We want to offer a folding eight-rotor camera drone with a three-axis gimbal. Our customers build aerial filming and survey systems. They buy the aircraft from us, add their own boxes and sell the lot under their own name, so it needs the usual payload rails: 12 mm tube, 155 mm apart. Plan on 1,500 a year, with a build cost of about €3,000 without the camera.

The camera is a mirrorless body, 133 x 93 x 76 mm, with a 12 mm wide-angle lens. Together they weigh 0.8 kg, the base has a 1/4-20 UNC thread, and the lens barrel is 58 mm across. It must pan without end, look straight down and 10 degrees up, and stay level while the aircraft banks 35 degrees. Motor shake mustn't show. With the camera level, no landing leg may be in the picture, whichever way it points, and the legs must stay where they are if their power goes. Crews own chargers for 22.2 V packs. We promise 12 minutes of hover with this camera, at about 1.2 kW. With customers' boxes on, it may weigh 11 kg at most, and it has to survive a 3 g landing at that weight. If one motor dies it still has to come home.

Keep it under 1.6 m across the spinning rotors. One person should fold it without tools, camera on, into a case 600 mm each way inside. A broken arm should be swappable in the field with hand tools. The pilot must be able to tell the nose from the tail in the air. It flies in dry weather, 0 to 40 °C.

---

## What 11 kg asks of eight rotors and two legs

11 kg weighs 108 N, or 13.5 N a rotor. With one motor dead, the opposite one must be throttled back for balance, and six carry 18 N each. I size every rotor for 25 N, so six still give 150 N.

A 4114 outrunner of 400 rpm per volt gives 9.55 / 400 = 0.024 N m per amp. At 22.5 A that is 0.54 N m, for 500 W from the pack. It drives the blades directly.

A 3 g landing puts 11 x 9.81 x 3 / 2 = 160 N on each leg.

## Arms that hang where the legs already stand

Arms that fold flat would lie across each other: the hinges are only 146 mm apart, and an arm reaches 362 mm from its hinge to the pod's far edge. So they fold down. The camera needs height under the frame anyway, which puts the hinges 381 mm up, and the hanging pods clear the floor by 19 mm.

This also sets the rotor. At the 1.6 m limit a 430 mm rotor would fit, but its arm would be about 415 mm long and hit the floor. I take 381 mm rotors on a 1,045 mm motor circle. The closest tips pass about 13 mm apart.

Thrust lifts the arm against a stop in its bracket: 25 N x 337 mm = 8.4 N m, or about 310 N on the stop, 27 mm above the hinge. A hand lever turns over a tooth on the arm's root and keeps the arm from dropping. A ball plunger clicks it open and shut.

The rotors lean 3 degrees sideways, alternately, so that each thrust helps its own reaction torque to turn the aircraft. 25 N x sin 3° x 0.52 m adds 0.68 N m to the motor's 0.54. The rivet holes in the tubes set this lean, so there are two hands of tube but only one root and one housing.

## Laminate instead of carbon

Carbon fibre would be the stiff choice for plates and tubes. The cost aim decides for phenolic laminate, routed from sheet or sawn from tube.

The 22 x 1 mm arm tube carries 25 N x 304 mm = 7.6 N m at the root's mouth, which is 23 MPa on 331 mm³. With a modulus of 10 GPa its tip rises about 6 mm at full thrust. That flex is the price of the choice.

## Blades and motor

At 8,000 rpm a 10 g blade pulls outward with about 580 N. Its M3 screw is held in the bell below and by a cover above. If they share the pull, the screw sees 290 / 5.0 = 58 MPa in shear. Its bending across the 6 mm sleeve and the fatigue of the nylon eye are still to be worked out. The blade turns on a steel sleeve round that screw, so it folds while the screw stays tight.

Two 684 bearings hold the 4 mm shaft. The bell's milled channels draw air through the windings, which suits dry-weather use.

## Legs that lock without power

Fixed legs would stand in the picture. A worm drive would hold them up, but a crank and link do it with a plain servo. At both ends of its stroke the crank stands 4 degrees past dead centre, against a stop.

On landing, 160 N acts 163 mm outboard of the leg's pivot: 26 N m. The link works on a 28 mm arm and carries 930 N, yet only 0.5 N m reaches the crank, and the stop takes it. The crank runs in both side plates, so the servo isn't loaded.

Lifting a leg takes under 0.4 N m at its pivot and less at the crank. The servo is rated at 1 N m and stalls at 3.

One milled aluminium beam joins both legs. Even if it took the whole 160 N x 251 mm = 40 N m at its 8 x 17.5 mm waist, it would see 98 MPa, and 6061-T6 yields near 275.

## Gimbal and battery on one soft frame

Geared servos would show their backlash in the picture, so each axis has a direct drive of 0.125 N m rated and 0.37 peak. One drive design serves all three axes, which also helps the cost.

- **Tilt:** the camera slides on its plate until it balances. 0.8 kg left 5 mm off centre needs only 0.04 N m.
- **Roll:** 1.3 kg left 5 mm off needs 0.06 N m. The same mass overhangs the front bearing by 124 mm; at 3 g that puts about 240 N on the rear one, a 6801 good for about 1 kN.
- **Pan:** about 1.7 kg at a mean radius of 82 mm, brought to 90 degrees a second in 0.1 s, needs 0.18 N m, within the peak.

The battery could sit on top, but it would cover the hatch. Behind the gimbal it balances it: 1.65 kg x 104 mm against about 2.0 kg x 82 mm. It also adds its mass to the damped frame, which hangs on four silicone dampers.

## How the pieces are made

At 12,000 of each a year, roots, housings, brackets and levers are moulded in glass-filled nylon, with draft and a parting line planned in. Blades are moulded too, and their trailing edge stays 0.8 mm thick so that it fills. Heat sinks are die-cast and motor plates stamped.

The legs' side plates, saddles and collars number a few thousand a year and are laser-cut. Gimbal housings and shafts are turned, and arms with pockets are milled. Motor windings and magnets, bearings, servos, slip ring, autopilot and battery are bought.

## Wires through hinges and shafts

Two AWG14 leads and a signal pair run through each arm tube, with slack at the hinge, to a speed controller under the motor. A nine-wire bus passes a slip ring in the pan shaft. Roll and tilt have end stops, so there it simply runs through the hollow shafts.

## Assembly and repair

The lower plate comes first, then the retract unit, power board, arms, top plate, legs, damped frame, gimbal and battery. To swap an arm, open the lid, pull its plugs, cut one tie and draw the hinge screw and its sleeve.

## Check against the brief

- **Mass, 11 kg:** met with up to 11 - 9.1 = 1.9 kg of customers' boxes. The budget is 8.1 kg. Pieces and wiring may add up to nearer 9.1, so it must be weighed.
- **Hover, 12 minutes at 1.2 kW:** missed at 9.1 kg, to be tested at 8.1. It takes 240 Wh of the pack's 266 at 8.1 kg. At 9.1 kg the power would rise to about 1.4 kW and the time would fall short. So about 1 kg must come off the frame, gimbal and wiring before release. Where it comes off is still to be worked out, and it is still to be shown that arms and legs stay stiff and strong enough without it; a bigger pack would add minutes, but take the power further past 1.2 kW. The model doesn't have the lighter frame, gimbal and wiring yet.
- **22.2 V packs:** met, the aircraft runs on one 22.2 V pack.
- **Width, 1.6 m:** met, 1.41 m.
- **Case, 600 mm:** met, about 530 mm across and 480 high with the mast laid down.
- **No tools:** met. Levers, friction-held blades and one thumb screw.
- **Camera and rails:** met, with 12 mm rails 155 mm apart, a 1/4-20 UNC screw and a 58 mm lens ring. The lens hood passes over 5 mm above the floor when the camera looks down, before legs and dampers give, so land with the camera level.
- **Camera angles:** met. Pan is endless, tilt runs from 125 down to 45 up, roll 40 each way. With the lens along the aircraft, tilt stops at 120 down and 15 up would do. With the lens across it, tilt must take up a bank toward the lens, which asks for 90 + 35 = 125 degrees down and 10 + 35 = 45 up. With the camera slid fully back on its plate, its eyecup then swings 79 mm from the tilt axis, so the yoke bar stands 82 behind it; at 73 it would be struck.
- **Legs out of the picture:** to be tested in level flight, missed in a bank toward the lens. The raised skids' rear ends are the worst place. They stand about 30 degrees above the lens axis, seen from the front glass, and the lens sees 28. A bank toward the lens lowers them: at 35 degrees they stand about 11 degrees below the axis, in full view. With the lens fore or aft they stay out. The miss stays open: the legs need another place to fold to, or the buyer must be asked whether steep sideways banks may be flown only that way.
- **Legs hold without power:** met at both ends of the stroke, by the over-centre stops. If power goes in mid-stroke, only friction in the servo's gears holds a leg; that is to be tested.
- **3 g landing:** missed with the leg tubes as they are, to be tested once they are changed. The leg tube sees 56 MPa at its holder, and a screw hole lies 10 mm inside, on the stretched side. It can triple the stress to about 170 MPa, more than phenolic laminate bears. So the hole must leave that side, and the wall must be sized for the bending; the model has neither change yet.
- **One motor dead:** to be tested. The thrust is there; control isn't proven.
- **Motor shake:** to be tested, with the soft arms in mind.
- **Arm swap:** met, with 2 and 2.5 mm hex keys, a 7 mm spanner and side cutters.
- **Nose:** met. The two front arms have red fittings.
- **Dry weather, 0 to 40 °C:** to be tested for motor and controller heat, and for the pack's capacity at 0 °C, as hover takes nine tenths of it.
- **Cost:** not costed, so the €3,000 isn't shown; every piece must be priced before release. Laminate, moulded arm pieces and the shared gimbal drive serve it.

One more trade-off: there is no main switch, so the battery is unplugged instead. Rotors could start above a hand at the plug, so the flight controller must still be set to hold them until the pilot arms them by radio. A chafed lead could burn, so each arm has a 22.5 / 0.75 = 30 A fuse on the power board.

design.py (build123d, millimetres) builds the pieces and their assembly, and ends with product, the parts list, where each made piece names the folder of its shop programs. Part 1 of 4:

FILE: design.py
"""Folding eight-rotor camera aircraft with retracting legs and a three-axis gimbal. The nose points to -Y."""
import math
from collections import defaultdict, namedtuple

from build123d import *


PX, NX, PY, NY, PZ, NZ = (1, 0, 0), (-1, 0, 0), (0, 1, 0), (0, -1, 0), (0, 0, 1), (0, 0, -1)
SIDES = (1, -1)
UP = (Align.CENTER, Align.CENTER, Align.MIN)
PITCH = {2: 0.4, 2.5: 0.45, 3: 0.5, 4: 0.7}
CLEAR = {2: 2.3, 2.5: 2.8, 3: 3.3, 4: 4.2}
DRAFT = 0.6
SHUT_OFF = 3  # lean of the edges along which a mould's halves shut on each other
GRIP = 0.15  # rubber caps stretch over their tubes
SEAT = {684: 8.993, 688: 16.01, 6801: 21.01, 6803: 25.992}  # bearing seats with a shoulder: M7, and H7 where the ring slides
PILOT = 2.3  # for thread-forming screws of 2.9
DOWEL_D, DOWEL_L, DOWEL_TIGHT, DOWEL_EASY = 3, 8, 2.98, 3.02  # locating pins and their reamed holes
STEEL_SLEEVE = (5, 3.2, 6)  # a blade's pivot, and a hollow dowel in the yoke

# A drilled hole: mouth, direction, diameter, depth, and "tap" or "ream" for its finish.
Bore = namedtuple("Bore", "at along d depth finish blind", defaults=(None, False))


def sin(angle):
    return math.sin(math.radians(angle))


def cos(angle):
    return math.cos(math.radians(angle))


def lean(depth, angle=DRAFT):
    return depth * math.tan(math.radians(angle))


def polar(radius, angle):
    return radius * cos(angle), radius * sin(angle)


def turned(corners, angle):
    return [(x * cos(angle) - y * sin(angle), x * sin(angle) + y * cos(angle), *radius) for x, y, *radius in corners]


def beyond(start, length, angle):
    return start[0] + length * cos(angle), start[1] + length * sin(angle)


def heading(start, end):
    return math.degrees(math.atan2(end[1] - start[1], end[0] - start[0]))


def circle_of(radius, count, first=0):
    return [polar(radius, first + 360 * k / count) for k in range(count)]


# Turned pieces are given as (outside, inside): two lists of (diameter, z).
# Flat outlines are lists of corners (x, y) or (x, y, radius).

# ---- Centre frame
ARMS = 8
ARM_ANGLES = [-112.5 + 360 / ARMS * k for k in range(ARMS)]  # motor 1 is front right
RED_ARMS = 2
LOWER_Z, PLATE, GAP = 374, 2, 38
DECK_Z = LOWER_Z + PLATE
TOP_Z = DECK_Z + GAP
ROOF_Z = TOP_Z + PLATE
HINGE_R, HINGE_UP, LUG_R = 191, 5, 4.5
FLAT_R, FINGER_R, FINGER_HALF = 150, HINGE_R - LUG_R, 23
LOCK_R, COLUMN_Y, COLUMN_R = 179.5, 17.8, 3.5
POST_SPOTS = circle_of(138, ARMS)
POST = [(4.4, 0), (5, 0.3), (5, GAP - 0.3), (4.4, GAP)], []
POST_BORES = [Bore((0, 0, 0), PZ, 3, 7, "tap", True), Bore((0, 0, GAP), NZ, 3, 7, "tap", True)]
LID_D, HATCH_D, LID_SPOTS, LID_TOP = 164, 140, circle_of(76, 4, 45), ROOF_Z + PLATE  # opens onto the power board and the arms' plugs
POWER_D, POWER_T, SPACER = 116, 2, 3
POWER_SPOTS = circle_of(52, 4, 45)
CABLE_WAYS, TIE_R = [(60, -100), (-60, 100)], 105
WAY_GROMMET = (14, 10, 18, 1.5)  # hole, bore, flange and its thickness
LEAD_CLIP_YS, LEAD_CLIP_D, LEAD_CLIP_T, LEAD_CLIP_X, LEAD_CLIP_GRIP = (68, 128), 10, 1.2, 13, 2.4  # P-clips take the pull on the main lead
COVER_D, COVER_H, COVER_WALL = 70, 6, 1.5
MAST_SPOTS = circle_of(12, 4, 45)
MAST_FOOT = [(31, 0), (32, 0.5), (32, 2.5), (31, 3), (19, 3), (17, 4), (17, 44), (15, 45)], []
MAST_FLAT = (7.5, 12)
MAST_PIVOT, MAST_FOLD, KNUCKLE_HALF, KNUCKLE_T, KNUCKLE_TOP, KNUCKLE_SOCKET = 33, 90, 7, 6, 16, 11
MAST_PIVOT_BORES = [Bore((0, MAST_FLAT[0], MAST_PIVOT), NY, 3, MAST_FLAT[0] - KNUCKLE_T / 2, "tap")]
KNUCKLE = [(-KNUCKLE_HALF, -KNUCKLE_HALF, 0.5), (KNUCKLE_HALF, -KNUCKLE_HALF, 8), (KNUCKLE_HALF, KNUCKLE_TOP, 2), (-KNUCKLE_HALF, KNUCKLE_TOP, 2)]
KNUCKLE_BORES = [Bore((0, 0, 0), PZ, 3.2, KNUCKLE_T), Bore((0, KNUCKLE_TOP, KNUCKLE_T / 2), NY, 4.1, KNUCKLE_SOCKET, None, True)]
MAST_SCREW_BORES = [Bore((x, y, 0), PZ, 2.5, 3, "tap") for x, y in MAST_SPOTS]
MAST_D, MAST_Z, MAST_L = 4, LID_TOP + MAST_PIVOT + KNUCKLE_TOP - KNUCKLE_SOCKET, 146
PUCK_SEAT = [(6.4, 0), (7, 0.3), (7, 10), (22, 13), (22, 15)], []
PUCK_SEAT_BORES = [Bore((0, 0, 0), PZ, 4.1, 10, None, True)]
SEAT_Z = MAST_Z + MAST_L - 10
PUCK_D, PUCK_Z = 54, SEAT_Z + 15

# ---- Arm: origin on the hinge, X along the tube
MOTOR_R, RISE, CANT, FOLD = 522.5, 8, 3, 98
TUBE_D, TUBE_WALL, SOCKET_R, SOCKET_BORE = 22, 1, 13.2, 22.1
TUBE_UP, ROOT_BACK, ROOT_END, ROOT_FLOOR = 16, -4.8, 33, -2.3
POD_X = round((MOTOR_R - HINGE_R + TUBE_UP * sin(RISE)) / cos(RISE), 1)
POD_MOUTH, POD_FLOOR, POD_WALL = -58, -26.5, -24
ARM_TUBE_L = POD_X + POD_FLOOR - ROOT_FLOOR
ROOT_RIVET, POD_RIVET, RIVET_HOLE = 19, -46, 3.1
THRUST_R = HINGE_R + ROOT_BACK * cos(RISE) - TUBE_UP * sin(RISE)  # the root's back bears on the bracket here
CHEEK_IN, CHEEK_WALL = 13.5, 2.4
PIVOT_HALF = CHEEK_IN + CHEEK_WALL
BRIDGE_BACK, BRIDGE_FRONT, BRACKET_WAIST_Z, BRACKET_NOSE = -7.5, 6.8, 24, (HINGE_R - LOCK_R + 4.8, 10)
PIVOT_D, PIVOT_WALL, PIVOT_HOLE = 5, 0.4, 5.1  # the arm turns on a steel tube, which its screw clamps
BRAKE_D, BRAKE_SEAT = 10, 12.8  # a wave washer on each side of the root brakes the unlocked arm
BRACKET_BORES = [Bore((HINGE_R - LOCK_R, PIVOT_HALF, HINGE_UP), NY, PIVOT_HOLE, 2 * PIVOT_HALF)]
ROOT_BORES = [Bore((0, SOCKET_R, 0), NY, PIVOT_HOLE, 2 * SOCKET_R), Bore((ROOT_RIVET, SOCKET_R, TUBE_UP), NY, RIVET_HOLE, 2 * SOCKET_R)]
HOUSING_BORES = [Bore((POD_RIVET, 0, SOCKET_R), NZ, RIVET_HOLE, 2 * SOCKET_R)]
TOOTH_X, TOOTH_TOP, TOOTH, RIB_TOP = 5.6, 41, (4.2, 9), 36
LEVER_H, LEVER_FLOOR, LEVER_LIFT, LEVER_GROOVE = 13, 3.3, 2.7, (7.8, 14.25, 7.4)  # groove: inner and outer radius, top
LEVER_TURN, RAMP_FROM = 90, -15  # from this angle the groove's wall runs straight on, and draws the tooth in by 0.6
PEG_R, PEG_ANGLE, PEG_D, PEG_L = 5.3, 135, 2.8, 1.7  # runs in a slot of the top plate
PEG_SLOT = (PEG_R, PEG_ANGLE, PEG_ANGLE + LEVER_TURN, 3.2, PEG_D)
BALL_PLUNGER_D = 4  # thread, M
BALL_PLUNGER_L = 9  # body length, without the nose
BALL_PLUNGER_NOSE = 2.5  # ball diameter
BALL_PLUNGER_S = 0.8  # stroke; the nose stands out as far
BALL_PLUNGER_SLOT = 0.6  # screwdriver slot's width; 0 with a hexagon socket
BALL_PLUNGER_HEX = 0  # hexagon socket across flats; 0 with a slot
BALL_PLUNGER_DEEP = 0.7  # depth of the slot or socket
DETENT_R, DETENT_HOLE = 9.7, 2  # the plunger clicks shut and open, against 7 N at the nose
DETENT_DEPTH = (BALL_PLUNGER_NOSE - math.sqrt(BALL_PLUNGER_NOSE ** 2 - DETENT_HOLE ** 2)) / 2
PLUNGER_Z = BALL_PLUNGER_S - DETENT_DEPTH
LEVER_BORES = [Bore((-DETENT_R, 0, LEVER_H), NZ, 4, LEVER_H - PLUNGER_Z, "tap")]
SHOULDER_L, SHOULDER_THREAD, SHOULDER_NECK, INSERT_L = 6, 7, 1.5, 5.7

# ---- Motor pod: origin where the tube's axis meets the shaft
POD_D, LOBE_R, EAR_R, BAND = 50, 3.5, 3.5, (-4.5, 2.7)
POD_SPOTS = circle_of(23, 4, 45)
POD_FLAT = -23.5
SINK_Z, SINK_FLOOR, SINK_FIN, SINK_SEAT = -15, 1.5, 3, -13.5
LAMP_X, LAMP_D = -19, 4
SINK_BORES = [Bore((x, y, SINK_Z), PZ, CLEAR[2.5], BAND[0] - SINK_Z) for x, y in POD_SPOTS] + [Bore((LAMP_X, 0, SINK_Z), PZ, LAMP_D, SINK_FLOOR)]
ESC_D, ESC_T, ESC_AIR = 44, 1.6, 3  # the air is for the solder joints under the board
ESC_Z = SINK_Z + SINK_FLOOR + ESC_AIR
ESC_BOSSES = [((x, s * y), (wall_x, s * wall_y)) for x, y, wall_x, wall_y in ((7, 18, 8.5, 21.9), (-17, 9.2, -25, 9.2)) for s in SIDES]  # screw, and where its web meets the wall
ESC_SPOTS = [spot for spot, _ in ESC_BOSSES]
PAD, PAD_XS, PAD_SQUEEZE = (5, 20, 1.5), (2, 14.5), 0.3  # on two plinths under the transistors
PAD_Z = ESC_Z - PAD[2] + PAD_SQUEEZE
GASKET_T, MOTOR_PLATE_T = 1, 3
POD_SPACER = (4, 2.7, 8)  # the screws clamp these, and the gaskets are squeezed by a fifth
GASKET = (2 * EAR_R, POD_SPACER[0], GASKET_T)
MOTOR_PLATE_Z = BAND[0] + POD_SPACER[2]
ARM_GROMMET = (TUBE_D - 2 * TUBE_WALL + 0.6, 6.8, 5)  # grips the leads in the tube's end
MOTOR_Z = MOTOR_PLATE_Z + MOTOR_PLATE_T
MOTOR_SPOTS, VENT_SPOTS, VENT_D, SHAFT_WAY = circle_of(12.5, 4, 45), circle_of(14.5, 4), 8, 9
MOTOR_PLATE_BORES = [Bore((x, y, 0), PZ, 2.5, MOTOR_PLATE_T, "tap") for x, y in POD_SPOTS]
MOTOR_BEARINGS = (MOTOR_Z, 21.5)  # two 684, 4 x 9 x 4
MOTOR_BASE = ([(43, MOTOR_Z), (44, 7), (44, 9.5), (14, 9.5), (14, 11.5), (11.96, 11.5), (11.96, 25.2), (11.4, 25.5)],
              [(9.6, MOTOR_Z), (SEAT[684], 6.8), (SEAT[684], 10.5), (7.5, 10.5), (7.5, 21.5), (SEAT[684], 21.5), (SEAT[684], 25.2), (9.6, 25.5)])
MOTOR_BASE_BORES = [Bore((x, y, MOTOR_Z), PZ, VENT_D, 3) for x, y in VENT_SPOTS] + [Bore((x, y, MOTOR_Z), PZ, 3, 3, "tap") for x, y in MOTOR_SPOTS]
STATOR_D, STACK, STACK_Z, SLOTS, POLES = 41, 14, 11.5, 24, 22
ROTOR_RING = [(45.6, 11), (46, 11.2), (46, 29.8)], [(44, 11), (44, 29.8)]
BELL_UNDER, BELL_TOP, BLADE_R = 28, 32.5, 18.5
BELL_HUB_TOP = BELL_TOP + STEEL_SLEEVE[2]
BELL = ([(5.5, 25.5), (5.5, 26.2), (9, BELL_UNDER), (43.4, BELL_UNDER), (43.96, 28.3), (43.96, 29.8), (46, 29.8), (46, 32), (45, BELL_TOP), (10, BELL_TOP), (10, BELL_HUB_TOP)], [])
BELL_SHAFT_BORES = [Bore((0, 0, 25.5), PZ, 3.98, BELL_HUB_TOP - 25.5, "ream")]
GRUB_Z = 35.5
BELL_BORES = [Bore((s * BLADE_R, 0, BELL_TOP), NZ, 3, BELL_TOP - BELL_UNDER, "tap") for s in SIDES] + [Bore((0, 5, GRUB_Z), NY, 2.5, 3.6, "tap")]
FAN_ANGLES, FAN_W, FAN_DEPTH = [a + b for a in (36, 72, 108, 144) for b in (0, 180)], 5, 1.8
SHIM_T = 0.3  # passes the thrust from the clip to the inner ring
CLIP_Z = MOTOR_Z - SHIM_T
SHAFT_D = 4.003  # 4 j6
MOTOR_SHAFT = [(3.4, 4), (SHAFT_D, 4.3), (SHAFT_D, CLIP_Z - 0.65), (3.2, CLIP_Z - 0.65), (3.2, CLIP_Z), (SHAFT_D, CLIP_Z), (SHAFT_D, 40.2), (3.4, 40.5)], []
WASHER_T, EYE_T, EYE_R, EYE_END, EYE_HOLE, BLADE_COVER_T = 0.5, 4.4, 7, 10, 5.15, 2
BLADE_SPRING_T = STEEL_SLEEVE[2] - EYE_T - 2 * WASHER_T  # the screw clamps the sleeve, and a wave washer sets the folding friction
BLADE_Z = BELL_TOP + WASHER_T + EYE_T / 2
BLADE_COVER = [(24, -5, 4), (24, 5, 4), (0, 8, 20), (-24, 5, 4), (-24, -5, 4), (0, -8, 20)]
BLADE_COVER_HOLES = [(0, 4.2)] + [(s * x, d) for s in SIDES for x, d in ((9.5, 6), (BLADE_R, 3.2))]
# 15 x 5.2 inch blade, by distance from its pivot: leading and trailing edge y, thickness, camber, angle
BLADE = {6: (5.5, -5.5, 3, 0, 0), EYE_END: (6.5, -6.5, 3.4, 0, 0), 14: (8, -10, 3.6, 0.3, 5), 18: (9.5, -15, 3.5, 0.7, 11), 26: (10.5, -16.5, 3.3, 1, 13), 45: (11, -16.5, 2.9, 1.2, 14.7),
         65: (10.7, -15.5, 2.6, 1.1, 14.1), 90: (10, -14, 2.3, 1, 11), 120: (8.5, -11.7, 1.9, 0.9, 8.6), 160: (6, -8.5, 1.4, 0.6, 6.7), 172: (5, -0.5, 1, 0.2, 6.3)}
# Control points of the aerofoil: share of the chord, of the camber, and of the thickness on each side
AEROFOIL = [(0, 0, 0), (0, 0, 0.48), (0.3, 1.5, 0.72), (0.65, 1.4, 0.38), (1, 0, 0)]
TONGUE = {EYE_END: (EYE_R, EYE_T), 14: (6.6, EYE_T), 18: (6.1, 4.3), 26: (5.2, 4), 45: (2.5, 2.2)}  # half width and thickness; it leads the eye into the blade
BLADE_CONE = 1  # degrees up, so that the blade's own pull takes up the bending by its lift
BLADE_EDGE = 0.8  # the thinnest trailing edge that fills in the mould
BLADE_FOLD = (-72, 115.6)  # backward and forward, until it meets the bell
ROTOR_ANGLES = (100, 95, 85, 70, 120, 95, 95, 80)  # as parked; odd rotors turn anticlockwise and even ones clockwise

# ---- Retract module: X outboard, Z height; the servo is on the +Y side
LEG_Y, LEG_L, SPLAY, LEG_SWING = 8, 348, 28, 70
LEG_D, LEG_BORE = 24, 24.1
SKID_D, SKID_WALL, SKID_L, PAD_D = 16, 1.5, 440, 26
RAIL_X, RAIL_D, RAIL_L, UPPER_RAIL_Z, LOWER_RAIL_Z = 77.5, 12, 240, 364, 286  # payload rail standard: 12 mm, 155 apart
LEG_PIVOT = (88, PAD_D / 2 + LEG_L * cos(SPLAY))
# Crank and link pass a dead centre at each end of the stroke, and the leg's load then presses the crank on a stop
SERVO_AT, TAIL_R, TAIL_ANGLE, OVER_CENTRE = (99, 346), 31, 102, 4
TAIL_AT, TAIL_UP = beyond(LEG_PIVOT, TAIL_R, TAIL_ANGLE), beyond(LEG_PIVOT, TAIL_R, TAIL_ANGLE + LEG_SWING)
CRANK_R = (math.dist(SERVO_AT, TAIL_UP) - math.dist(SERVO_AT, TAIL_AT)) / 2 / cos(OVER_CENTRE)
CRANK_DOWN, CRANK_UP = heading(TAIL_AT, SERVO_AT) + OVER_CENTRE, heading(SERVO_AT, TAIL_UP) - OVER_CENTRE
CRANK_SWING, CRANK_PIN = round(CRANK_DOWN - CRANK_UP, 1), beyond(SERVO_AT, CRANK_R, CRANK_DOWN)
LINK_L, LINK_LEAN = math.dist(TAIL_AT, CRANK_PIN), CRANK_DOWN - heading(TAIL_AT, CRANK_PIN)
MODULE_HALF, SIDE_T = 13.5, 3
BEAM_Z, BEAM_IN, BEAM_END, BEAM_WAIST = 356.5, 43, 92, 4  # one beam carries the landing moment from leg to leg
BEAM = [(BEAM_IN - 2, -BEAM_WAIST, 6.5), (BEAM_IN, -MODULE_HALF, 2), (BEAM_END, -MODULE_HALF, 0.5), (BEAM_END, MODULE_HALF, 0.5), (BEAM_IN, MODULE_HALF, 2), (BEAM_IN - 2, BEAM_WAIST, 6.5)]
BEAM_TOP_SPOTS = [(x, 9 * s) for x in (56, 88) for s in SIDES]
BEAM_SIDE_SPOTS = [(48, 365), (66, 365), (87.5, 360.5)]
BEAM_BORES = [bore for e in SIDES for bore in (
    Bore((e * RAIL_X, MODULE_HALF, UPPER_RAIL_Z), NY, 12.1, 2 * MODULE_HALF), *(Bore((e * x, y, LOWER_Z), NZ, 3, 7, "tap", True) for x, y in BEAM_TOP_SPOTS),
    *(Bore((e * x, s * MODULE_HALF, z), (0, -s, 0), 3, 6, "tap", True) for x, z in BEAM_SIDE_SPOTS for s in SIDES))]
SIDE_PLATE = [(BEAM_IN, LOWER_Z, 1), (BEAM_IN, BEAM_Z, 6), (82, 312, 8), (108, 312, 6), (152, 338, 4), (152, LOWER_Z, 3)]
SLEEVE_SPOTS = [LEG_PIVOT, (146, 367)]
SLEEVE = [(5.4, 0), (5.96, 0.3), (5.96, 2 * MODULE_HALF - 0.3), (5.4, 2 * MODULE_HALF)], []
SLEEVE_BORES = [Bore((0, 0, 0), PZ, 3, 6, "tap", True), Bore((0, 0, 2 * MODULE_HALF), NZ, 3, 6, "tap", True)]
SERVO_CASE, SERVO_MID, SERVO_EAR_T = (40.4, 20), 10.1, 2.5  # standard servo: holes 49.5 x 10, 25-tooth spline
SERVO_SPOTS = [(SERVO_MID + 24.75 * a, 5 * b) for a in SIDES for b in SIDES]
SERVO_SPACER = (5, 2.7, 10)
JOURNAL_D, BUSH_D, BUSH_FLANGE, PIN_D = 10, 12, 1, 4  # the crank runs in both side plates, so a landing never loads the servo
BUSH_SEAT = Bore((*SERVO_AT, 0), PZ, BUSH_D, SIDE_T, "ream")
SERVO_PLATE_BORES = [BUSH_SEAT] + [Bore((SERVO_AT[0] + x, SERVO_AT[1] + y, 0), PZ, 2.5, SIDE_T, "tap") for x, y in SERVO_SPOTS]
SPRING_AT = (102, 324)
GEAR_BOARD, GEAR_BOARD_AT, GEAR_BOARD_SPOTS = (48, 26, 1.6), (110, 347), [(-20.5, -9.5), (20.5, 9.5)]
SPRING_PLATE_BORES = [BUSH_SEAT, Bore((*SPRING_AT, 0), PZ, 3, SIDE_T, "tap")] + [Bore((GEAR_BOARD_AT[0] + x, GEAR_BOARD_AT[1] + y, 0), PZ, 2.5, SIDE_T, "tap") for x, y in GEAR_BOARD_SPOTS]
SPLINE_D, SPLINE_ROOT, SPLINE_DEPTH, SPLINE_TEETH, SPLINE_PLAY = 5.9, 5.3, 4, 25, 0.06
CRANK_HALF, CRANK_END = MODULE_HALF - BUSH_FLANGE - 0.15, MODULE_HALF + SIDE_T + 0.5
HORN = turned([(x, BEAM_Z - SERVO_AT[1], 2) for x in (-8, -14)], -CRANK_UP)  # meets the beam when the leg is up
CRANK_HEEL = -7  # here the web meets the link when the leg is down
CRANK = [(CRANK_HEEL, 9, 3), (CRANK_HEEL, -6, 5), *HORN, (CRANK_R + 4.5, -2.5, 4), (CRANK_R + 4.5, 2.5, 4), (9, 9, 4)]
CRANK_BORES = [Bore((0, 0, -CRANK_END), PZ, SPLINE_ROOT, SPLINE_DEPTH + 1, None, True), Bore((CRANK_R, 0, -CRANK_HALF), PZ, PIN_D + 0.04, 2 * CRANK_HALF, "ream")]
LINK_T, LINK_HALF, TAIL_HALF, FORK_DEPTH, FORK_PLAY = 8, 5.9, 2.6, 26, 0.35
CRANK_WEB, CRANK_RELIEF = LINK_T / 2 / cos(LINK_LEAN) + lean(CRANK_R - CRANK_HEEL, LINK_LEAN), 6.4
LINK_BORES = [Bore((x, LINK_HALF, LINK_T / 2), NY, PIN_D - 0.03, 2 * LINK_HALF, "ream") for x in (0, LINK_L)]
# Leg: origin on its pivot, Z up the tube
HOLDER_HALF, HOLDER_END, HOLDER_FLOOR, HOLDER_SCREW, HOLDER_X = 13.4, -52, -23, -42, 15
HOLDER = [(-HOLDER_X, HOLDER_END), (HOLDER_X, HOLDER_END), (HOLDER_X, -20, 1), (7, -13, 6.5), (7, 7, 6.9), (-7, 7, 6.9), (-7, -4, 8), (-HOLDER_X, -19, 2)]
TAIL = turned([(0, -6.7), (TAIL_R + 4.3, -4, 3.9), (TAIL_R + 4.3, 4, 3.9), (0, 6.7)], TAIL_ANGLE - SPLAY)
PINCH_AT, PINCH_HALF, PINCH_SLIT, PINCH_END = (19.2, -46), 8, 2.5, -26  # the slit socket clamps the tube; the small screw only sets the skid straight
PINCH_EARS = [(14, HOLDER_END), (23.5, HOLDER_END, 2), (23.5, -42, 3), (HOLDER_X, -30, 7), (HOLDER_X, -24), (14, -24)]
PINCH_BORES = [Bore((PINCH_AT[0], s * PINCH_HALF, PINCH_AT[1]), (0, -s, 0), d, PINCH_HALF - PINCH_SLIT / 2, finish) for s, d, finish in ((1, CLEAR[4], None), (-1, 4, "tap"))]
TAIL_X, TAIL_Z = polar(TAIL_R, TAIL_ANGLE - SPLAY)
HOLDER_BORES = [Bore((0, HOLDER_HALF, 0), NY, 6, 2 * HOLDER_HALF, "ream"), Bore((TAIL_X, TAIL_HALF, TAIL_Z), NY, PIN_D + 0.04, 2 * TAIL_HALF, "ream"), Bore((-HOLDER_X, 0, HOLDER_SCREW), PX, 3, 3.5, "tap")]
TEE_FLOOR, TEE_TOP, TEE_HALF, TEE_BOLTS = 10, 44, 25, [(30, 15.5, 35), (0, 11, 25)]  # both tubes are bonded in, and cross bolts set them square: height, half grip, length
TEE_BORES = [Bore((0, y, half), NZ, 2.6, 2 * half) for y, half, _ in TEE_BOLTS]
LEG_TUBE_L = LEG_L + HOLDER_FLOOR - TEE_FLOOR
LEG_TUBE_BORES = [Bore((LEG_D / 2, 0, TEE_BOLTS[0][0] - TEE_FLOOR), NX, 2.6, LEG_D), Bore((-LEG_D / 2, 0, LEG_TUBE_L + HOLDER_SCREW - HOLDER_FLOOR), PX, 3.1, 2)]
SKID_BORES = [Bore((SKID_D / 2, 0, SKID_L / 2), NX, 2.6, SKID_D)]
COLLAR_Z, COLLAR_L, COLLAR_EYE, COLLAR_SCREW = -152, 8, 10, -18.5
COLLAR_BORES = [Bore((COLLAR_SCREW, 4.5, 0), NY, CLEAR[2.5], 3.75), Bore((COLLAR_SCREW, -4.5, 0), PY, 2.5, 3.75, "tap"), Bore((COLLAR_EYE, -MODULE_HALF - SIDE_T, 0), PY, 3, 4.5, "tap", True)]
SPRING_POST = [(6.6, 0), (7, 0.2), (7, 2.5), (4.6, 2.5), (4.6, 5)], [(3.1, 0), (3.1, 5)]
SPRING_Y, SPRING_WIRE, SPRING_D = -MODULE_HALF - SIDE_T - 3.5, 0.8, 6
SPRING_EYE = (LEG_PIVOT[0] + COLLAR_EYE * cos(SPLAY) - COLLAR_Z * sin(SPLAY), LEG_PIVOT[1] + COLLAR_EYE * sin(SPLAY) + COLLAR_Z * cos(SPLAY))
SPRING_L = math.dist(SPRING_AT, SPRING_EYE)

# ---- Damped payload frame
BRACKET_YS, V_HALF = (LEG_Y - 68, LEG_Y + 68), 4
DAMPER_X, V_SCREW_X = 103, 14  # the dampers' pins stand 3 clear of the saddles
BOX_SPOTS, SCREWED_BOXES = [(-3, -23.5), (-3, -41)], ("Flight controller", "Power unit")  # screwed from behind through the front brackets
CROSS_D, CROSS_HALF, CROSS_MOUTH = 10, 66, 58
SADDLE_L, SADDLE_R, SADDLE_SCREW, SLIT = 8, 8, 9.3, 1.5
CROSS_Z, CROSS_T, TRAY_T = LOWER_RAIL_Z + SADDLE_R, 3, 2
V_FOOT = CROSS_Z + CROSS_T + 2 - UPPER_RAIL_Z
V_TOP = LOWER_Z - UPPER_RAIL_Z
V_PINS = [((V_SCREW_X, V_TOP, 0), NY, 9), ((DAMPER_X - RAIL_X, V_FOOT, 0), PY, 10.5)]
V_POCKETS = [[(3.5, -8.3, 0.6), (15, -8.3, 0.6), (15, -1, 0.6), (10.4, -1, 0.6), (10.4, 7, 0.6), (4.4, 7, 0.6), (8, 2.5, 3), (8, -3, 3)],
             [(-7.2, -8.5, 0.4), (-1.5, -8.5, 0.4), (-7.2, -3.8, 0.4)], [(29, -54.2, 0.4), (29, -61, 0.4), (32.2, -54.2, 0.4)]]
DAMPER_PIN = [(10, -10.5), (20, -9.8), (20, -9), (6, -9), (6, 4.7), (5.4, 5)], [(3.2, -10.5), (3.2, 5)]
SADDLE = [(-12.4, SADDLE_R, 0.5), (-12.4, -2, 0.5), (-8, -2), (-5, -SADDLE_R, 6), (5, -SADDLE_R, 6), (8, -2), (12.4, -2, 0.5), (12.4, SADDLE_R, 0.5)]
SADDLE_SLIT_Z = 3.5
SADDLE_BORES = [Bore((SADDLE_SCREW, 0, SADDLE_R), NZ, 2.5, 10, "tap"), Bore((-SADDLE_SCREW, 0, SADDLE_R), NZ, CLEAR[2.5], 3.75), Bore((-SADDLE_SCREW, 0, -2), PZ, 2.5, 4.75, "tap")]
RECEIVER_PLATE = [(-146, 337, 2), (-88, 337, 2), (-88, 372, 2), (-131, 372, 3), (-137, 355, 2), (-146, 355, 2)]
TRAY_SCREW_X, STRAP_YS, STRAP_W = 46, (45, 145), 20
BATTERY, BATTERY_Y, BATTERY_SOCKET_Z, BULLET_PITCH = (76, 178, 58), 104, 22, 12  # it balances the gimbal about the centre
BATTERY_Z = CROSS_Z + CROSS_T + TRAY_T
PAN_Y, PAN_Z, TILT_Z = -82, 259, 114
HANGER_Y, HANGER_L, HANGER_SCREWS = 50, 20, (0, 15)
HANGER_FOOT, HANGER_IN = PAN_Z - LOWER_RAIL_Z, CROSS_MOUTH - RAIL_X
HANGER = [(HANGER_IN, 8, 1), (HANGER_IN, -7, 1), (-6, -9, 2), (-6, HANGER_FOOT, 0.5), (20, HANGER_FOOT, 0.5), (20, HANGER_FOOT + 5, 1), (6, HANGER_FOOT + 5, 1.5), (6, -9, 2), (9, -6, 2), (9, 8, 4)]
HANGER_BORES = [Bore((0, HANGER_L / 2, 0), NY, 12.1, HANGER_L), Bore((HANGER_IN, 0, 0), PX, 10.1, CROSS_HALF - CROSS_MOUTH, None, True),
                Bore((HANGER_SCREWS[0], 0, HANGER_FOOT), PZ, 3, 6, "tap", True), Bore((HANGER_SCREWS[1], 0, HANGER_FOOT), PZ, 3, 5, "tap")]

# ---- Gimbal drive, the same for three axes: origin on the housing's front face, Z to the rear
DRIVE_D, DRIVE_L, DRIVE_STACK_Z, DRIVE_STACK, END_TURNS = 48, 26, 10.4, 10, 3.6
FRONT_BEARING_Z, REAR_BEARING_Z, SHAFT_END = 1, 20.7, -1.5  # 6803 and 6801, on k5 journals
REAR_FLOOR = 26.5  # a wave washer between here and the rear bearing preloads the pair
ENCODER_D, ENCODER_BORE, ENCODER_H, ENCODER_Z = 16, 10, 3, 25.9  # the angle sensor's ring magnet, bonded against a shoulder of the shaft
FRONT_R, SPIGOT_D, SPIGOT_Z = 16.5, 37, 28.5  # the shield's spigot centres the cap, or the drive in its arm
FRONT_SPOTS, REAR_SPOTS, SHAFT_SPOTS, BOARD_SPOTS = circle_of(FRONT_R, 4, 45), circle_of(22, 4, 45), circle_of(6.25, 3, 60), circle_of(14.5, 2, 135)
DRIVE_HOUSING = ([(46, 0), (DRIVE_D, 1), (DRIVE_D, DRIVE_L - 0.3), (47.4, DRIVE_L)],
                 [(23.5, 0), (23.5, 1), (SEAT[6803], 1), (SEAT[6803], 5.7), (26.6, 6), (37.4, 6), (37.4, DRIVE_STACK_Z), (40.05, DRIVE_STACK_Z), (40.05, DRIVE_L - 0.3), (40.65, DRIVE_L)])
DRIVE_HOUSING_BORES = [Bore((x, y, 0), PZ, 2.5, 6, "tap") for x, y in FRONT_SPOTS] + [Bore((x, y, DRIVE_L), NZ, 2, 8, "tap", True) for x, y in REAR_SPOTS]
DRIVE_SHAFT = ([(16.4, SHAFT_END), (17.005, -1.2), (17.005, 6), (19.6, 6), (19.6, DRIVE_STACK_Z), (16.96, DRIVE_STACK_Z), (16.96, 19.9), (16.4, 20.2), (14.6, 20.2), (14.6, REAR_BEARING_Z), (12.005, REAR_BEARING_Z),
                (12.005, ENCODER_Z - 0.3), (11.4, ENCODER_Z), (ENCODER_BORE - 0.04, ENCODER_Z), (ENCODER_BORE - 0.04, 28.2), (9.4, 28.5)],
               [(8, SHAFT_END), (8, 28.5)])
DRIVE_SHAFT_BORES = [Bore((x, y, SHAFT_END), PZ, 2.5, 6, "tap", True) for x, y in SHAFT_SPOTS]
SHIELD_Z, DRIVE_BOARD_Z, DRIVE_BOARD_T, DRIVE_BOARD_D, DRIVE_BOARD_HOLE, PHASE_R = 27.5, 29.5, 1.2, 35, 9, 16
END_SHIELD = ([(23.4, REAR_BEARING_Z), (24, 21), (24, 25), (39.4, 25), (40, 25.3), (40, DRIVE_L), (DRIVE_D, DRIVE_L), (DRIVE_D, SHIELD_Z), (SPIGOT_D - 0.05, SHIELD_Z), (SPIGOT_D - 0.05, 28.2), (36.4, SPIGOT_Z)],
              [(21.6, REAR_BEARING_Z), (SEAT[6801], 21), (SEAT[6801], REAR_FLOOR), (18.5, REAR_FLOOR), (18.5, SHIELD_Z), (34, SHIELD_Z), (34, SPIGOT_Z)])
END_SHIELD_BORES = ([Bore((PHASE_R, 0, SHIELD_Z - 2.5), PZ, 5, 3.5)] + [Bore((x, y, SHIELD_Z), NZ, CLEAR[2], 1.5) for x, y in REAR_SPOTS]
                    + [Bore((x, y, SHIELD_Z), NZ, 2, 2.5, "tap") for x, y in BOARD_SPOTS])
CAP_FLANGE_Z, CAP_Z, CAP_NOTCH = 29.5, 39, (12, 7)
DRIVE_CAP = [(DRIVE_D, SHIELD_Z), (DRIVE_D, 29.2), (47.4, CAP_FLANGE_Z), (39.6, CAP_FLANGE_Z), (39.6, 38), (37.6, CAP_Z)], [(SPIGOT_D, SHIELD_Z), (SPIGOT_D, 37.8), (0, 37.8)]
DRIVE_CAP_BORES = [Bore((x, y, SHIELD_Z), PZ, CLEAR[2], 2) for x, y in REAR_SPOTS]
HUB_END, HUB_FLOOR, HUB_FLANGE, HUB_SCREW = -28, -8.5, -6.5, 13
HUB_DOWELS = [polar(HUB_SCREW, 55 * s) for s in SIDES]
ROLL_RANGE, TILT_RANGE, OVERRUN = (-40, 40), (-125, 45), 3  # a pin in a groove stops each axis just outside its range
ROLL_STOP, ROLL_STOP_DEPTH = (19, ROLL_RANGE[0] - OVERRUN - 90, ROLL_RANGE[1] + OVERRUN - 90, 4, DOWEL_D), 2
TILT_STOP, TILT_STOP_DEPTH = (FRONT_R, TILT_RANGE[0] - OVERRUN + 45, TILT_RANGE[1] + OVERRUN + 45, 5.5, 4.5), 2.4
OUTPUT_HUB = ([(31, HUB_END), (32, -27.5), (32, -10.5), (45, -10.5), (46, -10), (46, -7), (45, HUB_FLANGE), (22, HUB_FLANGE), (22, -0.5)],
              [(20, HUB_END), (19, -27.5), (19, HUB_FLOOR), (8, HUB_FLOOR), (8, SHAFT_END), (17.05, SHAFT_END), (17.05, -0.5)])
OUTPUT_HUB_BORES = ([Bore((x, y, SHAFT_END), NZ, CLEAR[2.5], 7) for x, y in SHAFT_SPOTS] + [Bore((0, s * HUB_SCREW, HUB_END), PZ, 3, 9, "tap", True) for s in SIDES]
                    + [Bore((x, y, HUB_END), PZ, DOWEL_TIGHT, 5, "ream", True) for x, y in HUB_DOWELS])

# ---- Pan arm and yoke bar: origin where the pan and roll axes cross
MOUNT_T, MOUNT_WAY = 4, 23
ROLL_PLATE_BORES = [Bore((0, -ROLL_STOP[0], 0), PZ, DOWEL_TIGHT, MOUNT_T, "ream")]
TOP_FRAME = [(98, 57, 4), (66, 57, 6), (26, 30, 10), (-26, 30, 10), (-66, 57, 6), (-98, 57, 4), (-98, 43, 4), (-72, 43, 4), (-58, 30, 6), (-58, -30, 6), (-72, -43, 4), (-98, -43, 4),
             (-98, -57, 4), (-66, -57, 6), (-26, -30, 10), (26, -30, 10), (66, -57, 6), (98, -57, 4), (98, -43, 4), (72, -43, 4), (58, -30, 6), (58, 30, 6), (72, 43, 4), (98, 43, 4)]
ROLL_Y, TILT_X, TILT_Y = 90, -63, -30  # all that pans is centred on the pan axis, and the camera's eyecup swings clear of the yoke bar
BUS_GROMMET = (6.3, 2.6, 3)  # grips the bus wires in a hole or channel of 6
PAN_TOP, PAN_BACK, PAN_HALF = PAN_Z + HUB_END - TILT_Z, ROLL_Y - MOUNT_T, 13
PAN_ARM = [(-22, PAN_TOP, 1), (-22, 100, 2), (20, 100, 8), (64, 61, 8), (64, 26, 3), (PAN_BACK, 26, 1), (PAN_BACK, 73, 8), (23, PAN_TOP, 8)]
PAN_WAY = [(0, 108.5), (23, 108.5), (76, 67), (76, 58)]
PAN_COVER_SPOTS, ROLL_TAB_SPOTS = [(y, z) for y in (-10, 4) for z in (114.5, 102.5)] + [(71, 33), (80, 50)], [(7 * s, 40) for s in SIDES]
PAN_ARM_BORES = ([Bore((-PAN_HALF, y, z), PX, 2, 5, "tap", True) for y, z in PAN_COVER_SPOTS] + [Bore((0, s * HUB_SCREW, PAN_TOP), NZ, CLEAR[3], 17) for s in SIDES]
                 + [Bore((x, PAN_BACK, z), NY, 3, 7, "tap", True) for x, z in ROLL_TAB_SPOTS] + [Bore((0, 0, PAN_TOP), NZ, 13, 11, None, True), Bore((-8, PAN_BACK, 61), NY, 6, 10, None, True)]
                 + [Bore((x, y, PAN_TOP), NZ, DOWEL_EASY, 5.5, "ream", True) for x, y in HUB_DOWELS])
BAR_BACK, BAR_T, BAR_DROP = ROLL_Y + HUB_END, 10, -6
YOKE_RIGHT, YOKE_LEFT, IDLER_T = TILT_X - SHIELD_Z, 93, 8
YOKE_OUT = TILT_X - CAP_Z
YOKE_SPOTS = [(BAR_BACK - BAR_T / 2, BAR_DROP + 7 * s) for s in SIDES]
SLEEVE_SEAT, SLEEVE_OUT = (STEEL_SLEEVE[0], 4), 2.8  # hollow dowels round the screws locate the arms on the bar
YOKE_BAR = [(YOKE_RIGHT, 5), (YOKE_RIGHT, -17), (-70, -17, 20), (-17, -11, 6), (-8, -18, 6), (8, -18, 6), (17, -11, 6), (70, -17, 20), (YOKE_LEFT, -17), (YOKE_LEFT, 5), (70, 5, 20), (17, 11, 6), (8, 18, 6), (-8, 18, 6), (-17, 11, 6), (-70, 5, 20)]
YOKE_BAR_BORES = ([Bore((0, BAR_BACK - BAR_T, 0), PY, 14, BAR_T)] + [Bore((0, BAR_BACK - BAR_T, s * HUB_SCREW), PY, CLEAR[3], BAR_T) for s in SIDES]
                  + [Bore((-x, BAR_BACK - BAR_T, z), PY, DOWEL_EASY, BAR_T, "ream") for x, z in HUB_DOWELS]
                  + [Bore((x, y, z), way, *hole, True) for x, way in ((YOKE_RIGHT, PX), (YOKE_LEFT, NX)) for y, z in YOKE_SPOTS for hole in ((*SLEEVE_SEAT, "ream"), (3, 10, "tap"))])

# ---- Yoke arms and cradle: origin where the roll and tilt axes cross, at the centre of mass of all that tilts
ARM_BACK, ARM_SPOTS = BAR_BACK - TILT_Y, [(y - TILT_Y, z) for y, z in YOKE_SPOTS]
ARM_KNEE = ARM_BACK - 14
MOTOR_ARM_BORES = ([Bore((YOKE_RIGHT, y, z), NX, CLEAR[2], CAP_Z - SHIELD_Z) for y, z in REAR_SPOTS] + [Bore((YOKE_RIGHT, y, z), NX, CLEAR[3], CAP_Z - SHIELD_Z) for y, z in ARM_SPOTS])
IDLER_ARM_BORES = [Bore((YOKE_LEFT, y, z), PX, CLEAR[3], IDLER_T) for y, z in ARM_SPOTS]
TILT_CAP = [(27.4, -1.2), (27.95, -0.9), (27.95, 0), (31, 0), (31, 0.5), (30, 1), (14, 1), (14, 3), (12, 4), (5, 4), (4, 5)], []
TILT_PIN = [(7.4, -6), (8.04, -5.7), (8.04, 0), (10.4, 0), (10.4, 1), (8.004, 1), (8.004, 5.7), (7.4, 6)], [(4.2, -6), (4.2, 6)]  # pressed into the cheek up to its collar
CRADLE_OUT, CRADLE_IN, CRADLE_FLOOR, CRADLE_TOP = TILT_X + 0.5, TILT_X + 7.5, -34, 21
LENS_X, LENS_D, RING_Y, RING_T, CHEEK_X, BASE_T = 30, 58, -29, 6, 86, 3
CRADLE_BACK = 40
CRADLE_ARM = [(CRADLE_OUT, CRADLE_BACK, 1), (CRADLE_OUT, -19, 3), (-47, RING_Y - 5, 6), (-3, RING_Y - 5, 1), (-3, RING_Y, 0.5), (-45, RING_Y, 3), (CRADLE_IN, -18, 3), (CRADLE_IN, CRADLE_BACK, 1)]
RING_SPOTS = [(-10, 12 * s) for s in SIDES]
ARM_FEET, RING_FEET, CHEEK_FEET = [(-59, -8), (-59, 22)], [(LENS_X + 20 * s, RING_Y + RING_T / 2) for s in SIDES], [(CHEEK_X + RING_T / 2, 8 * s) for s in SIDES]
SENSOR_Y, RING_SCREW_X = 32, LENS_X + 36.5
ARM_DOWELS, CHEEK_DOWELS = [(-59, 0), (-59, 34)], [(CHEEK_X + RING_T / 2, 15 * s) for s in SIDES]
CRADLE_ARM_BORES = ([Bore((CRADLE_OUT, -x, y), PX, CLEAR[2.5], 7) for x, y in SHAFT_SPOTS] + [Bore((CRADLE_OUT, 0, 0), PX, 6, 7), Bore((CRADLE_OUT, SENSOR_Y, 0), PX, 5, 7)]
                    + [Bore((x, RING_Y - 5, z), PY, CLEAR[3], 5) for x, z in RING_SPOTS] + [Bore((x, y, CRADLE_FLOOR), PZ, 2.5, 6, "tap", True) for x, y in ARM_FEET]
                    + [Bore((x, y, CRADLE_FLOOR), PZ, DOWEL_TIGHT, 6, "ream", True) for x, y in ARM_DOWELS])
LENS_RING_BORES = ([Bore((x, z, 0), PZ, 3, RING_T, "tap") for x, z in RING_SPOTS] + [Bore((x, CRADLE_FLOOR, RING_T / 2), PY, 2.5, 6, "tap", True) for x, _ in RING_FEET]
                   + [Bore((RING_SCREW_X, 4.5, RING_T / 2), NY, CLEAR[2.5], 3.75), Bore((RING_SCREW_X, -4.5, RING_T / 2), PY, 2.5, 3.75, "tap")])
CHEEK_BORES = ([Bore((0, 0, 0), PZ, 8, RING_T, "ream")] + [Bore((y, CRADLE_FLOOR, RING_T / 2), PY, 2.5, 6, "tap", True) for _, y in CHEEK_FEET]
               + [Bore((y, CRADLE_FLOOR, RING_T / 2), PY, DOWEL_TIGHT, 6, "ream", True) for _, y in CHEEK_DOWELS])
TRIPOD_AT, BALANCE = (LENS_X, 23), (-1.5, 4.5)  # the camera slides so far fore and aft, until it stays put unpowered
DOWEL_HOLES, DOWEL_SLOTS = [ARM_DOWELS[0], CHEEK_DOWELS[1]], [ARM_DOWELS[1], CHEEK_DOWELS[0]]  # of each pair, one dowel locates and the other only clocks
DOWEL_SLOT_L = 4  # along the line between the two dowels
CAMERA_PLATE_BORES = [Bore((x, y, 0), PZ, CLEAR[2.5], BASE_T) for x, y in ARM_FEET + RING_FEET + CHEEK_FEET] + [Bore((x, y, 0), PZ, DOWEL_EASY, BASE_T, "ream") for x, y in DOWEL_HOLES]

# ---- Camera: origin on the lens axis, over the tripod thread
LENS_MOUNT_Y, CAMERA_SOCKET = -24, (-79, 2, 29)
HOOD_L = 16  # its petals pass 7 over the floor when the camera looks down

# ---- Supply and buses; each wire as net, colour, amps
VOLTS, HOVER_AMPS, FULL_AMPS = 22.2, 6.6, 22.5  # amps of one arm
MAIN_PADS, MAIN_HOLE = [(5.5 * s, 22) for s in SIDES], 4.4
LEAD_PADS, LEAD_HOLE = [(-11, -3.4 * s) for s in SIDES], 2.3
PHASE_PADS, PHASE_HOLE = [(8.3, 6.3 * k) for k in (-1, 0, 1)], 1.9
GIMBAL_BUS = [("+GIMBAL", "red", 1)] * 3 + [("GND", "black", 1)] * 3 + [("CAN_H", "white", 0.03), ("CAN_L", "blue", 0.03), ("VIDEO", "yellow", 0.02)]
PILOT_BUS = [("+5V", "red", 0.8), ("CAN_H", "white", 0.03), ("CAN_L", "blue", 0.03), ("GND", "black", 0.8)]

# ---- Electronics boxes: size, centre, and sockets as name: (mouth from the centre, way out, row, pins of a JST GH or "XT30")
BOXES = {
    "Flight controller": ((54, 15, 39), (75, BRACKET_YS[0] - V_HALF - 7.5, 336.5),
                          {"motors": ((-27, 0, 7), NX, PZ, 10), "supply": ((-27, 0, -11), NX, PZ, 4), "bus": ((27, 0, 10), PX, PZ, 4)}),
    "Power unit": ((36, 11, 31), (-68, BRACKET_YS[0] - V_HALF - 5.5, 331), {"in": ((18, 0, 8), PX, PZ, 2), "out": ((18, 0, -5.5), PX, PZ, 4), "bus": ((12, -5.5, -9), NY, PX, 4)}),
    "Receiver": ((56, 14, 19), (-122, BRACKET_YS[1] + V_HALF + PLATE + 7, 346), {"bus": ((20, 7, 0), PY, PX, 4)}),
    "Inertial unit": ((31, 41, 18), (0, -111, DECK_Z + 9), {"out": ((15.5, -10, 3), PX, PY, 4), "hub": ((7, 20.5, 4), PY, PX, 4), "receiver": ((-7, 20.5, 4), PY, PX, 4)}),
    "Bus hub": ((14, 12, 31), (0, MAST_FLAT[0] + 6, LID_TOP + 28), {"gps": ((2.8, 0, 15.5), PZ, PY, 4), "out": ((-2.8, 0, 15.5), PZ, PY, 4), "lamp": ((7, 1.5, -9), PX, PZ, 4)}),
    "Status lamp": ((20, 16, 13), (0, -26, LID_TOP + 6.5), {"bus": ((10, 0, 0), PX, PY, 4)}),
    "Gimbal controller": ((32, 48, 19), (-46, PAN_Y, PAN_Z + 9.5), {"in": ((6, 24, 0), PY, PX, "XT30"), "out": ((2, 0, 9.5), PZ, PY, len(GIMBAL_BUS)), "bus": ((-10, -14, 9.5), PZ, PX, 4)}),
    "Video transmitter": ((30, 20, 27), (0, PAN_Y + ROLL_Y + 10, TILT_Z + 38.5), {"in": ((-15, 1, 2), NX, PY, len(GIMBAL_BUS)), "out": ((0, 10, 7), PY, PX, len(GIMBAL_BUS))}),
    "Shutter module": ((8, 14, 28), (CRADLE_OUT - 4, PAN_Y + TILT_Y + SENSOR_Y, TILT_Z), {"sensor": ((0, 0, -14), NZ, PY, 4)}),
    "Gimbal sensor": ((54, 34, 16), (38, PAN_Y + TILT_Y - 5, TILT_Z + CRADLE_FLOOR - BASE_T - 8), {"bus": ((-27, 10, 4), NX, PY, 4)}),
}


# ======== Sketch and feature helpers

def outline(corners, plane=Plane.XY):
    """A face through the corners, rounded where a radius is given."""
    points = [c[:2] for c in corners]
    if sum(a[0] * b[1] - a[1] * b[0] for a, b in zip(points, points[1:] + points[:1])) < 0:
        points.reverse()
    with BuildSketch() as sketch:
        Polygon(*points, align=None)
        for x, y, radius in (c for c in corners if len(c) == 3):
            fillet(sketch.vertices().sort_by_distance((x, y, 0))[0], radius)
    return plane * sketch.sketch.face()


def half_section(outside, inside):
    """Half the section of a turned piece."""
    inside = inside or [(0, outside[0][1])]
    back = inside + ([(0, outside[-1][1])] if inside[-1][0] == 0 else [])
    return outline([(d / 2, z) for d, z in outside + back[::-1]], Plane.XZ)


def channel(path, width, plane):
    """A cable way of even width along a path."""
    with BuildSketch(plane) as sketch:
        for a, b in zip(path, path[1:]):
            SlotCenterPoint(((a[0] + b[0]) / 2, (a[1] + b[1]) / 2), b, width)
    return sketch.sketch


def stop_slot(radius, start, end, width, pin):
    """An arc slot whose ends stop a pin at the angles start and end."""
    play = math.degrees((width - pin) / 2 / radius)
    with BuildSketch() as sketch:
        SlotArc(Edge.make_circle(radius, start_angle=start + play, end_angle=end - play), width)
    return sketch.sketch.face()


def cone(at, along, radius, length, draft=DRAFT):
    """A boss or core pin that narrows along its length; a negative draft widens it."""
    return Solid.make_cone(radius, radius - lean(length, draft), length, Plane(at, z_dir=along))


def drill(bores):
    """Cuts the holes into the piece that is being built."""
    for b in bores:
        core = b.d - PITCH[b.d] if b.finish == "tap" else b.d
        deep = drilled_depth(b)
        with Locations(Plane(b.at, z_dir=b.along)):
            Cylinder(b.d / 2, b.depth, align=UP, mode=Mode.SUBTRACT)
            if b.blind:
                add(Solid.revolve(outline([(0, 0), (core / 2, 0), (core / 2, deep), (0, deep + 0.3 * core)], Plane.XZ), 360, Axis.Z), mode=Mode.SUBTRACT)


def drilled_depth(b):
    return b.depth + (2 * PITCH[b.d] if b.finish == "tap" and b.blind else 0)


def make_ring(outer, inner, length, bores=()):
    """Tubes, washers, spacers and bearing rings."""
    with BuildPart() as ring:
        with BuildSketch():
            Circle(outer / 2)
            if inner:
                Circle(inner / 2, mode=Mode.SUBTRACT)
        extrude(amount=length)
        drill(bores)
    return ring.part


def make_turned(profile, bores=()):
    with BuildPart() as piece:
        revolve(half_section(*profile), Axis.Z)
        drill(bores)
    return piece.part

# ======== Centre frame

def centre_plate_sketch():
    """An octagon with a finger for each arm, and the holes for brackets and posts."""
    root = (FLAT_R - FINGER_HALF * sin(180 / ARMS)) / cos(180 / ARMS)
    finger = [(root, -FINGER_HALF, 8), (FINGER_R, -FINGER_HALF, 3), (FINGER_R, FINGER_HALF, 3), (root, FINGER_HALF, 8)]
    rim = outline([corner for a in ARM_ANGLES for corner in turned(finger, a)])
    with BuildSketch() as sketch:
        add(rim)
        with PolarLocations(LOCK_R, ARMS, ARM_ANGLES[0]), Locations((0, COLUMN_Y), (0, -COLUMN_Y)):
            Circle(CLEAR[3] / 2, mode=Mode.SUBTRACT)
        with Locations(*POST_SPOTS, *LID_SPOTS):
            Circle(CLEAR[3] / 2, mode=Mode.SUBTRACT)
    return sketch.sketch


def make_lower_plate():
    with BuildPart() as plate:
        extrude(centre_plate_sketch(), PLATE)
        with BuildSketch():
            beam = [(s * x, LEG_Y + y) for s in SIDES for x, y in BEAM_TOP_SPOTS]
            brackets = [(s * (RAIL_X + V_SCREW_X), y) for s in SIDES for y in BRACKET_YS]
            with Locations(*POWER_SPOTS, *beam, *brackets):
                Circle(CLEAR[3] / 2)
            Circle(4.5)
            with Locations((0, -24), (0, 25)):  # sockets and main leads under the power board
                RectangleRounded(56, 22, 5)
            with Locations(*CABLE_WAYS):
                Circle(WAY_GROMMET[0] / 2)
            with Locations(*[(LEAD_CLIP_X, y) for y in LEAD_CLIP_YS]):
                Circle(CLEAR[4] / 2)
            with PolarLocations(TIE_R, ARMS, ARM_ANGLES[0]), Locations((0, 4.5), (0, -4.5)):  # ties for the arms' leads
                Circle(CLEAR[3] / 2)
        extrude(amount=PLATE, mode=Mode.SUBTRACT)
    return plate.part


def make_top_plate():
    window = outline([(-11, -22, 5), (11, -28, 5), (11, 28, 5), (-11, 22, 5)])
    slot = stop_slot(*PEG_SLOT)
    with BuildPart() as plate:
        extrude(centre_plate_sketch(), PLATE)
        with BuildSketch():
            with PolarLocations(100, ARMS):
                add(window)
            with PolarLocations(LOCK_R, ARMS, ARM_ANGLES[0]):
                Circle(2.05)
                add(slot)
                with PolarLocations(DETENT_R, 2, 180, 2 * LEVER_TURN):
                    Circle(DETENT_HOLE / 2)
            Circle(HATCH_D / 2)
        extrude(amount=PLATE, mode=Mode.SUBTRACT)
    return plate.part


def make_centre_lid():
    holes = [(spot, CLEAR[3]) for spot in LID_SPOTS] + [(spot, CLEAR[2.5]) for spot in MAST_SPOTS]
    return make_ring(LID_D, 0, PLATE, [Bore((x, y, 0), PZ, d, PLATE) for (x, y), d in holes])


def bracket_side():
    """A bracket's outline, seen along its hinge."""
    nose_x, nose_z = BRACKET_NOSE
    return outline([(BRIDGE_BACK - lean(GAP, SHUT_OFF), 0), (nose_x + lean(nose_z, SHUT_OFF), 0), (nose_x, nose_z, 4),
                    (BRIDGE_FRONT + lean(GAP - BRACKET_WAIST_Z, SHUT_OFF), BRACKET_WAIST_Z, 4), (BRIDGE_FRONT, GAP), (BRIDGE_BACK, GAP)], Plane.XZ)


def bracket_tunnel():
    """The room between a bracket's cheeks."""
    high = GAP - CHEEK_WALL
    return Solid.extrude(outline([(-CHEEK_IN, 0), (CHEEK_IN, 0), (CHEEK_IN - lean(high), high), (lean(high) - CHEEK_IN, high)], Plane.YZ.offset(-60)), (120, 0, 0))


def bracket_pins(z, along):
    """Cored pilots for the plates' screws."""
    return [cone((0, s * COLUMN_Y, z), along, PILOT / 2 + 0.05, GAP / 2 - 1) for s in SIDES]


def make_hinge_bracket(bores=BRACKET_BORES):
    """Two cheeks and a bridge; origin under the lock's pivot."""
    stop, roof = THRUST_R - LOCK_R, GAP - CHEEK_WALL
    with BuildPart() as bracket:
        extrude(bracket_side(), 20, both=True)
        extrude(outline([(-PIVOT_HALF, 0), (PIVOT_HALF, 0), (PIVOT_HALF - lean(GAP), GAP), (lean(GAP) - PIVOT_HALF, GAP)], Plane.YZ), 20, both=True, mode=Mode.INTERSECT)
        for s in SIDES:
            add(cone((0, s * COLUMN_Y, 0), PZ, COLUMN_R, GAP))
            for x in (-6, 5.3):  # upright webs for the cheeks' truss
                loft([outline([(x - w, s * 14), (x + w, s * 14), (x + w, s * y), (x - w, s * y)], Plane.XY.offset(z)) for w, y, z in ((1, 20, 0), (0.6, 16.5, GAP))])
        add(bracket_tunnel(), mode=Mode.SUBTRACT)
        with BuildSketch(Plane.XY.offset(roof)), Locations((stop - 1.5, 0)):  # the thrust stop
            Rectangle(3, 2 * CHEEK_IN + 1)
        extrude(amount=-7, taper=DRAFT)
        add(cone((0, 0, roof), NZ, 4, 6.8))
        add(cone((0, 0, GAP), NZ, 1.65, SHOULDER_THREAD + 0.8), mode=Mode.SUBTRACT)
        with Locations((0, 0, GAP - INSERT_L)):  # seat of the lock's insert
            Cylinder(2, INSERT_L, align=UP, mode=Mode.SUBTRACT)
        add(bracket_pins(0, PZ) + bracket_pins(GAP, NZ), mode=Mode.SUBTRACT)
        drill(bores)
    return bracket.part


def lever_groove():
    inner, outer, top = LEVER_GROOVE
    with BuildPart() as groove:
        with BuildSketch(Plane.XY.offset(LEVER_LIFT)):
            Circle(outer)
            Rectangle(outer, outer, rotation=RAMP_FROM, align=(Align.MIN, Align.MAX))
            Circle(inner, mode=Mode.SUBTRACT)
            split(bisect_by=Plane.YZ)
        extrude(amount=top - LEVER_LIFT, taper=RISE)
    return groove.part
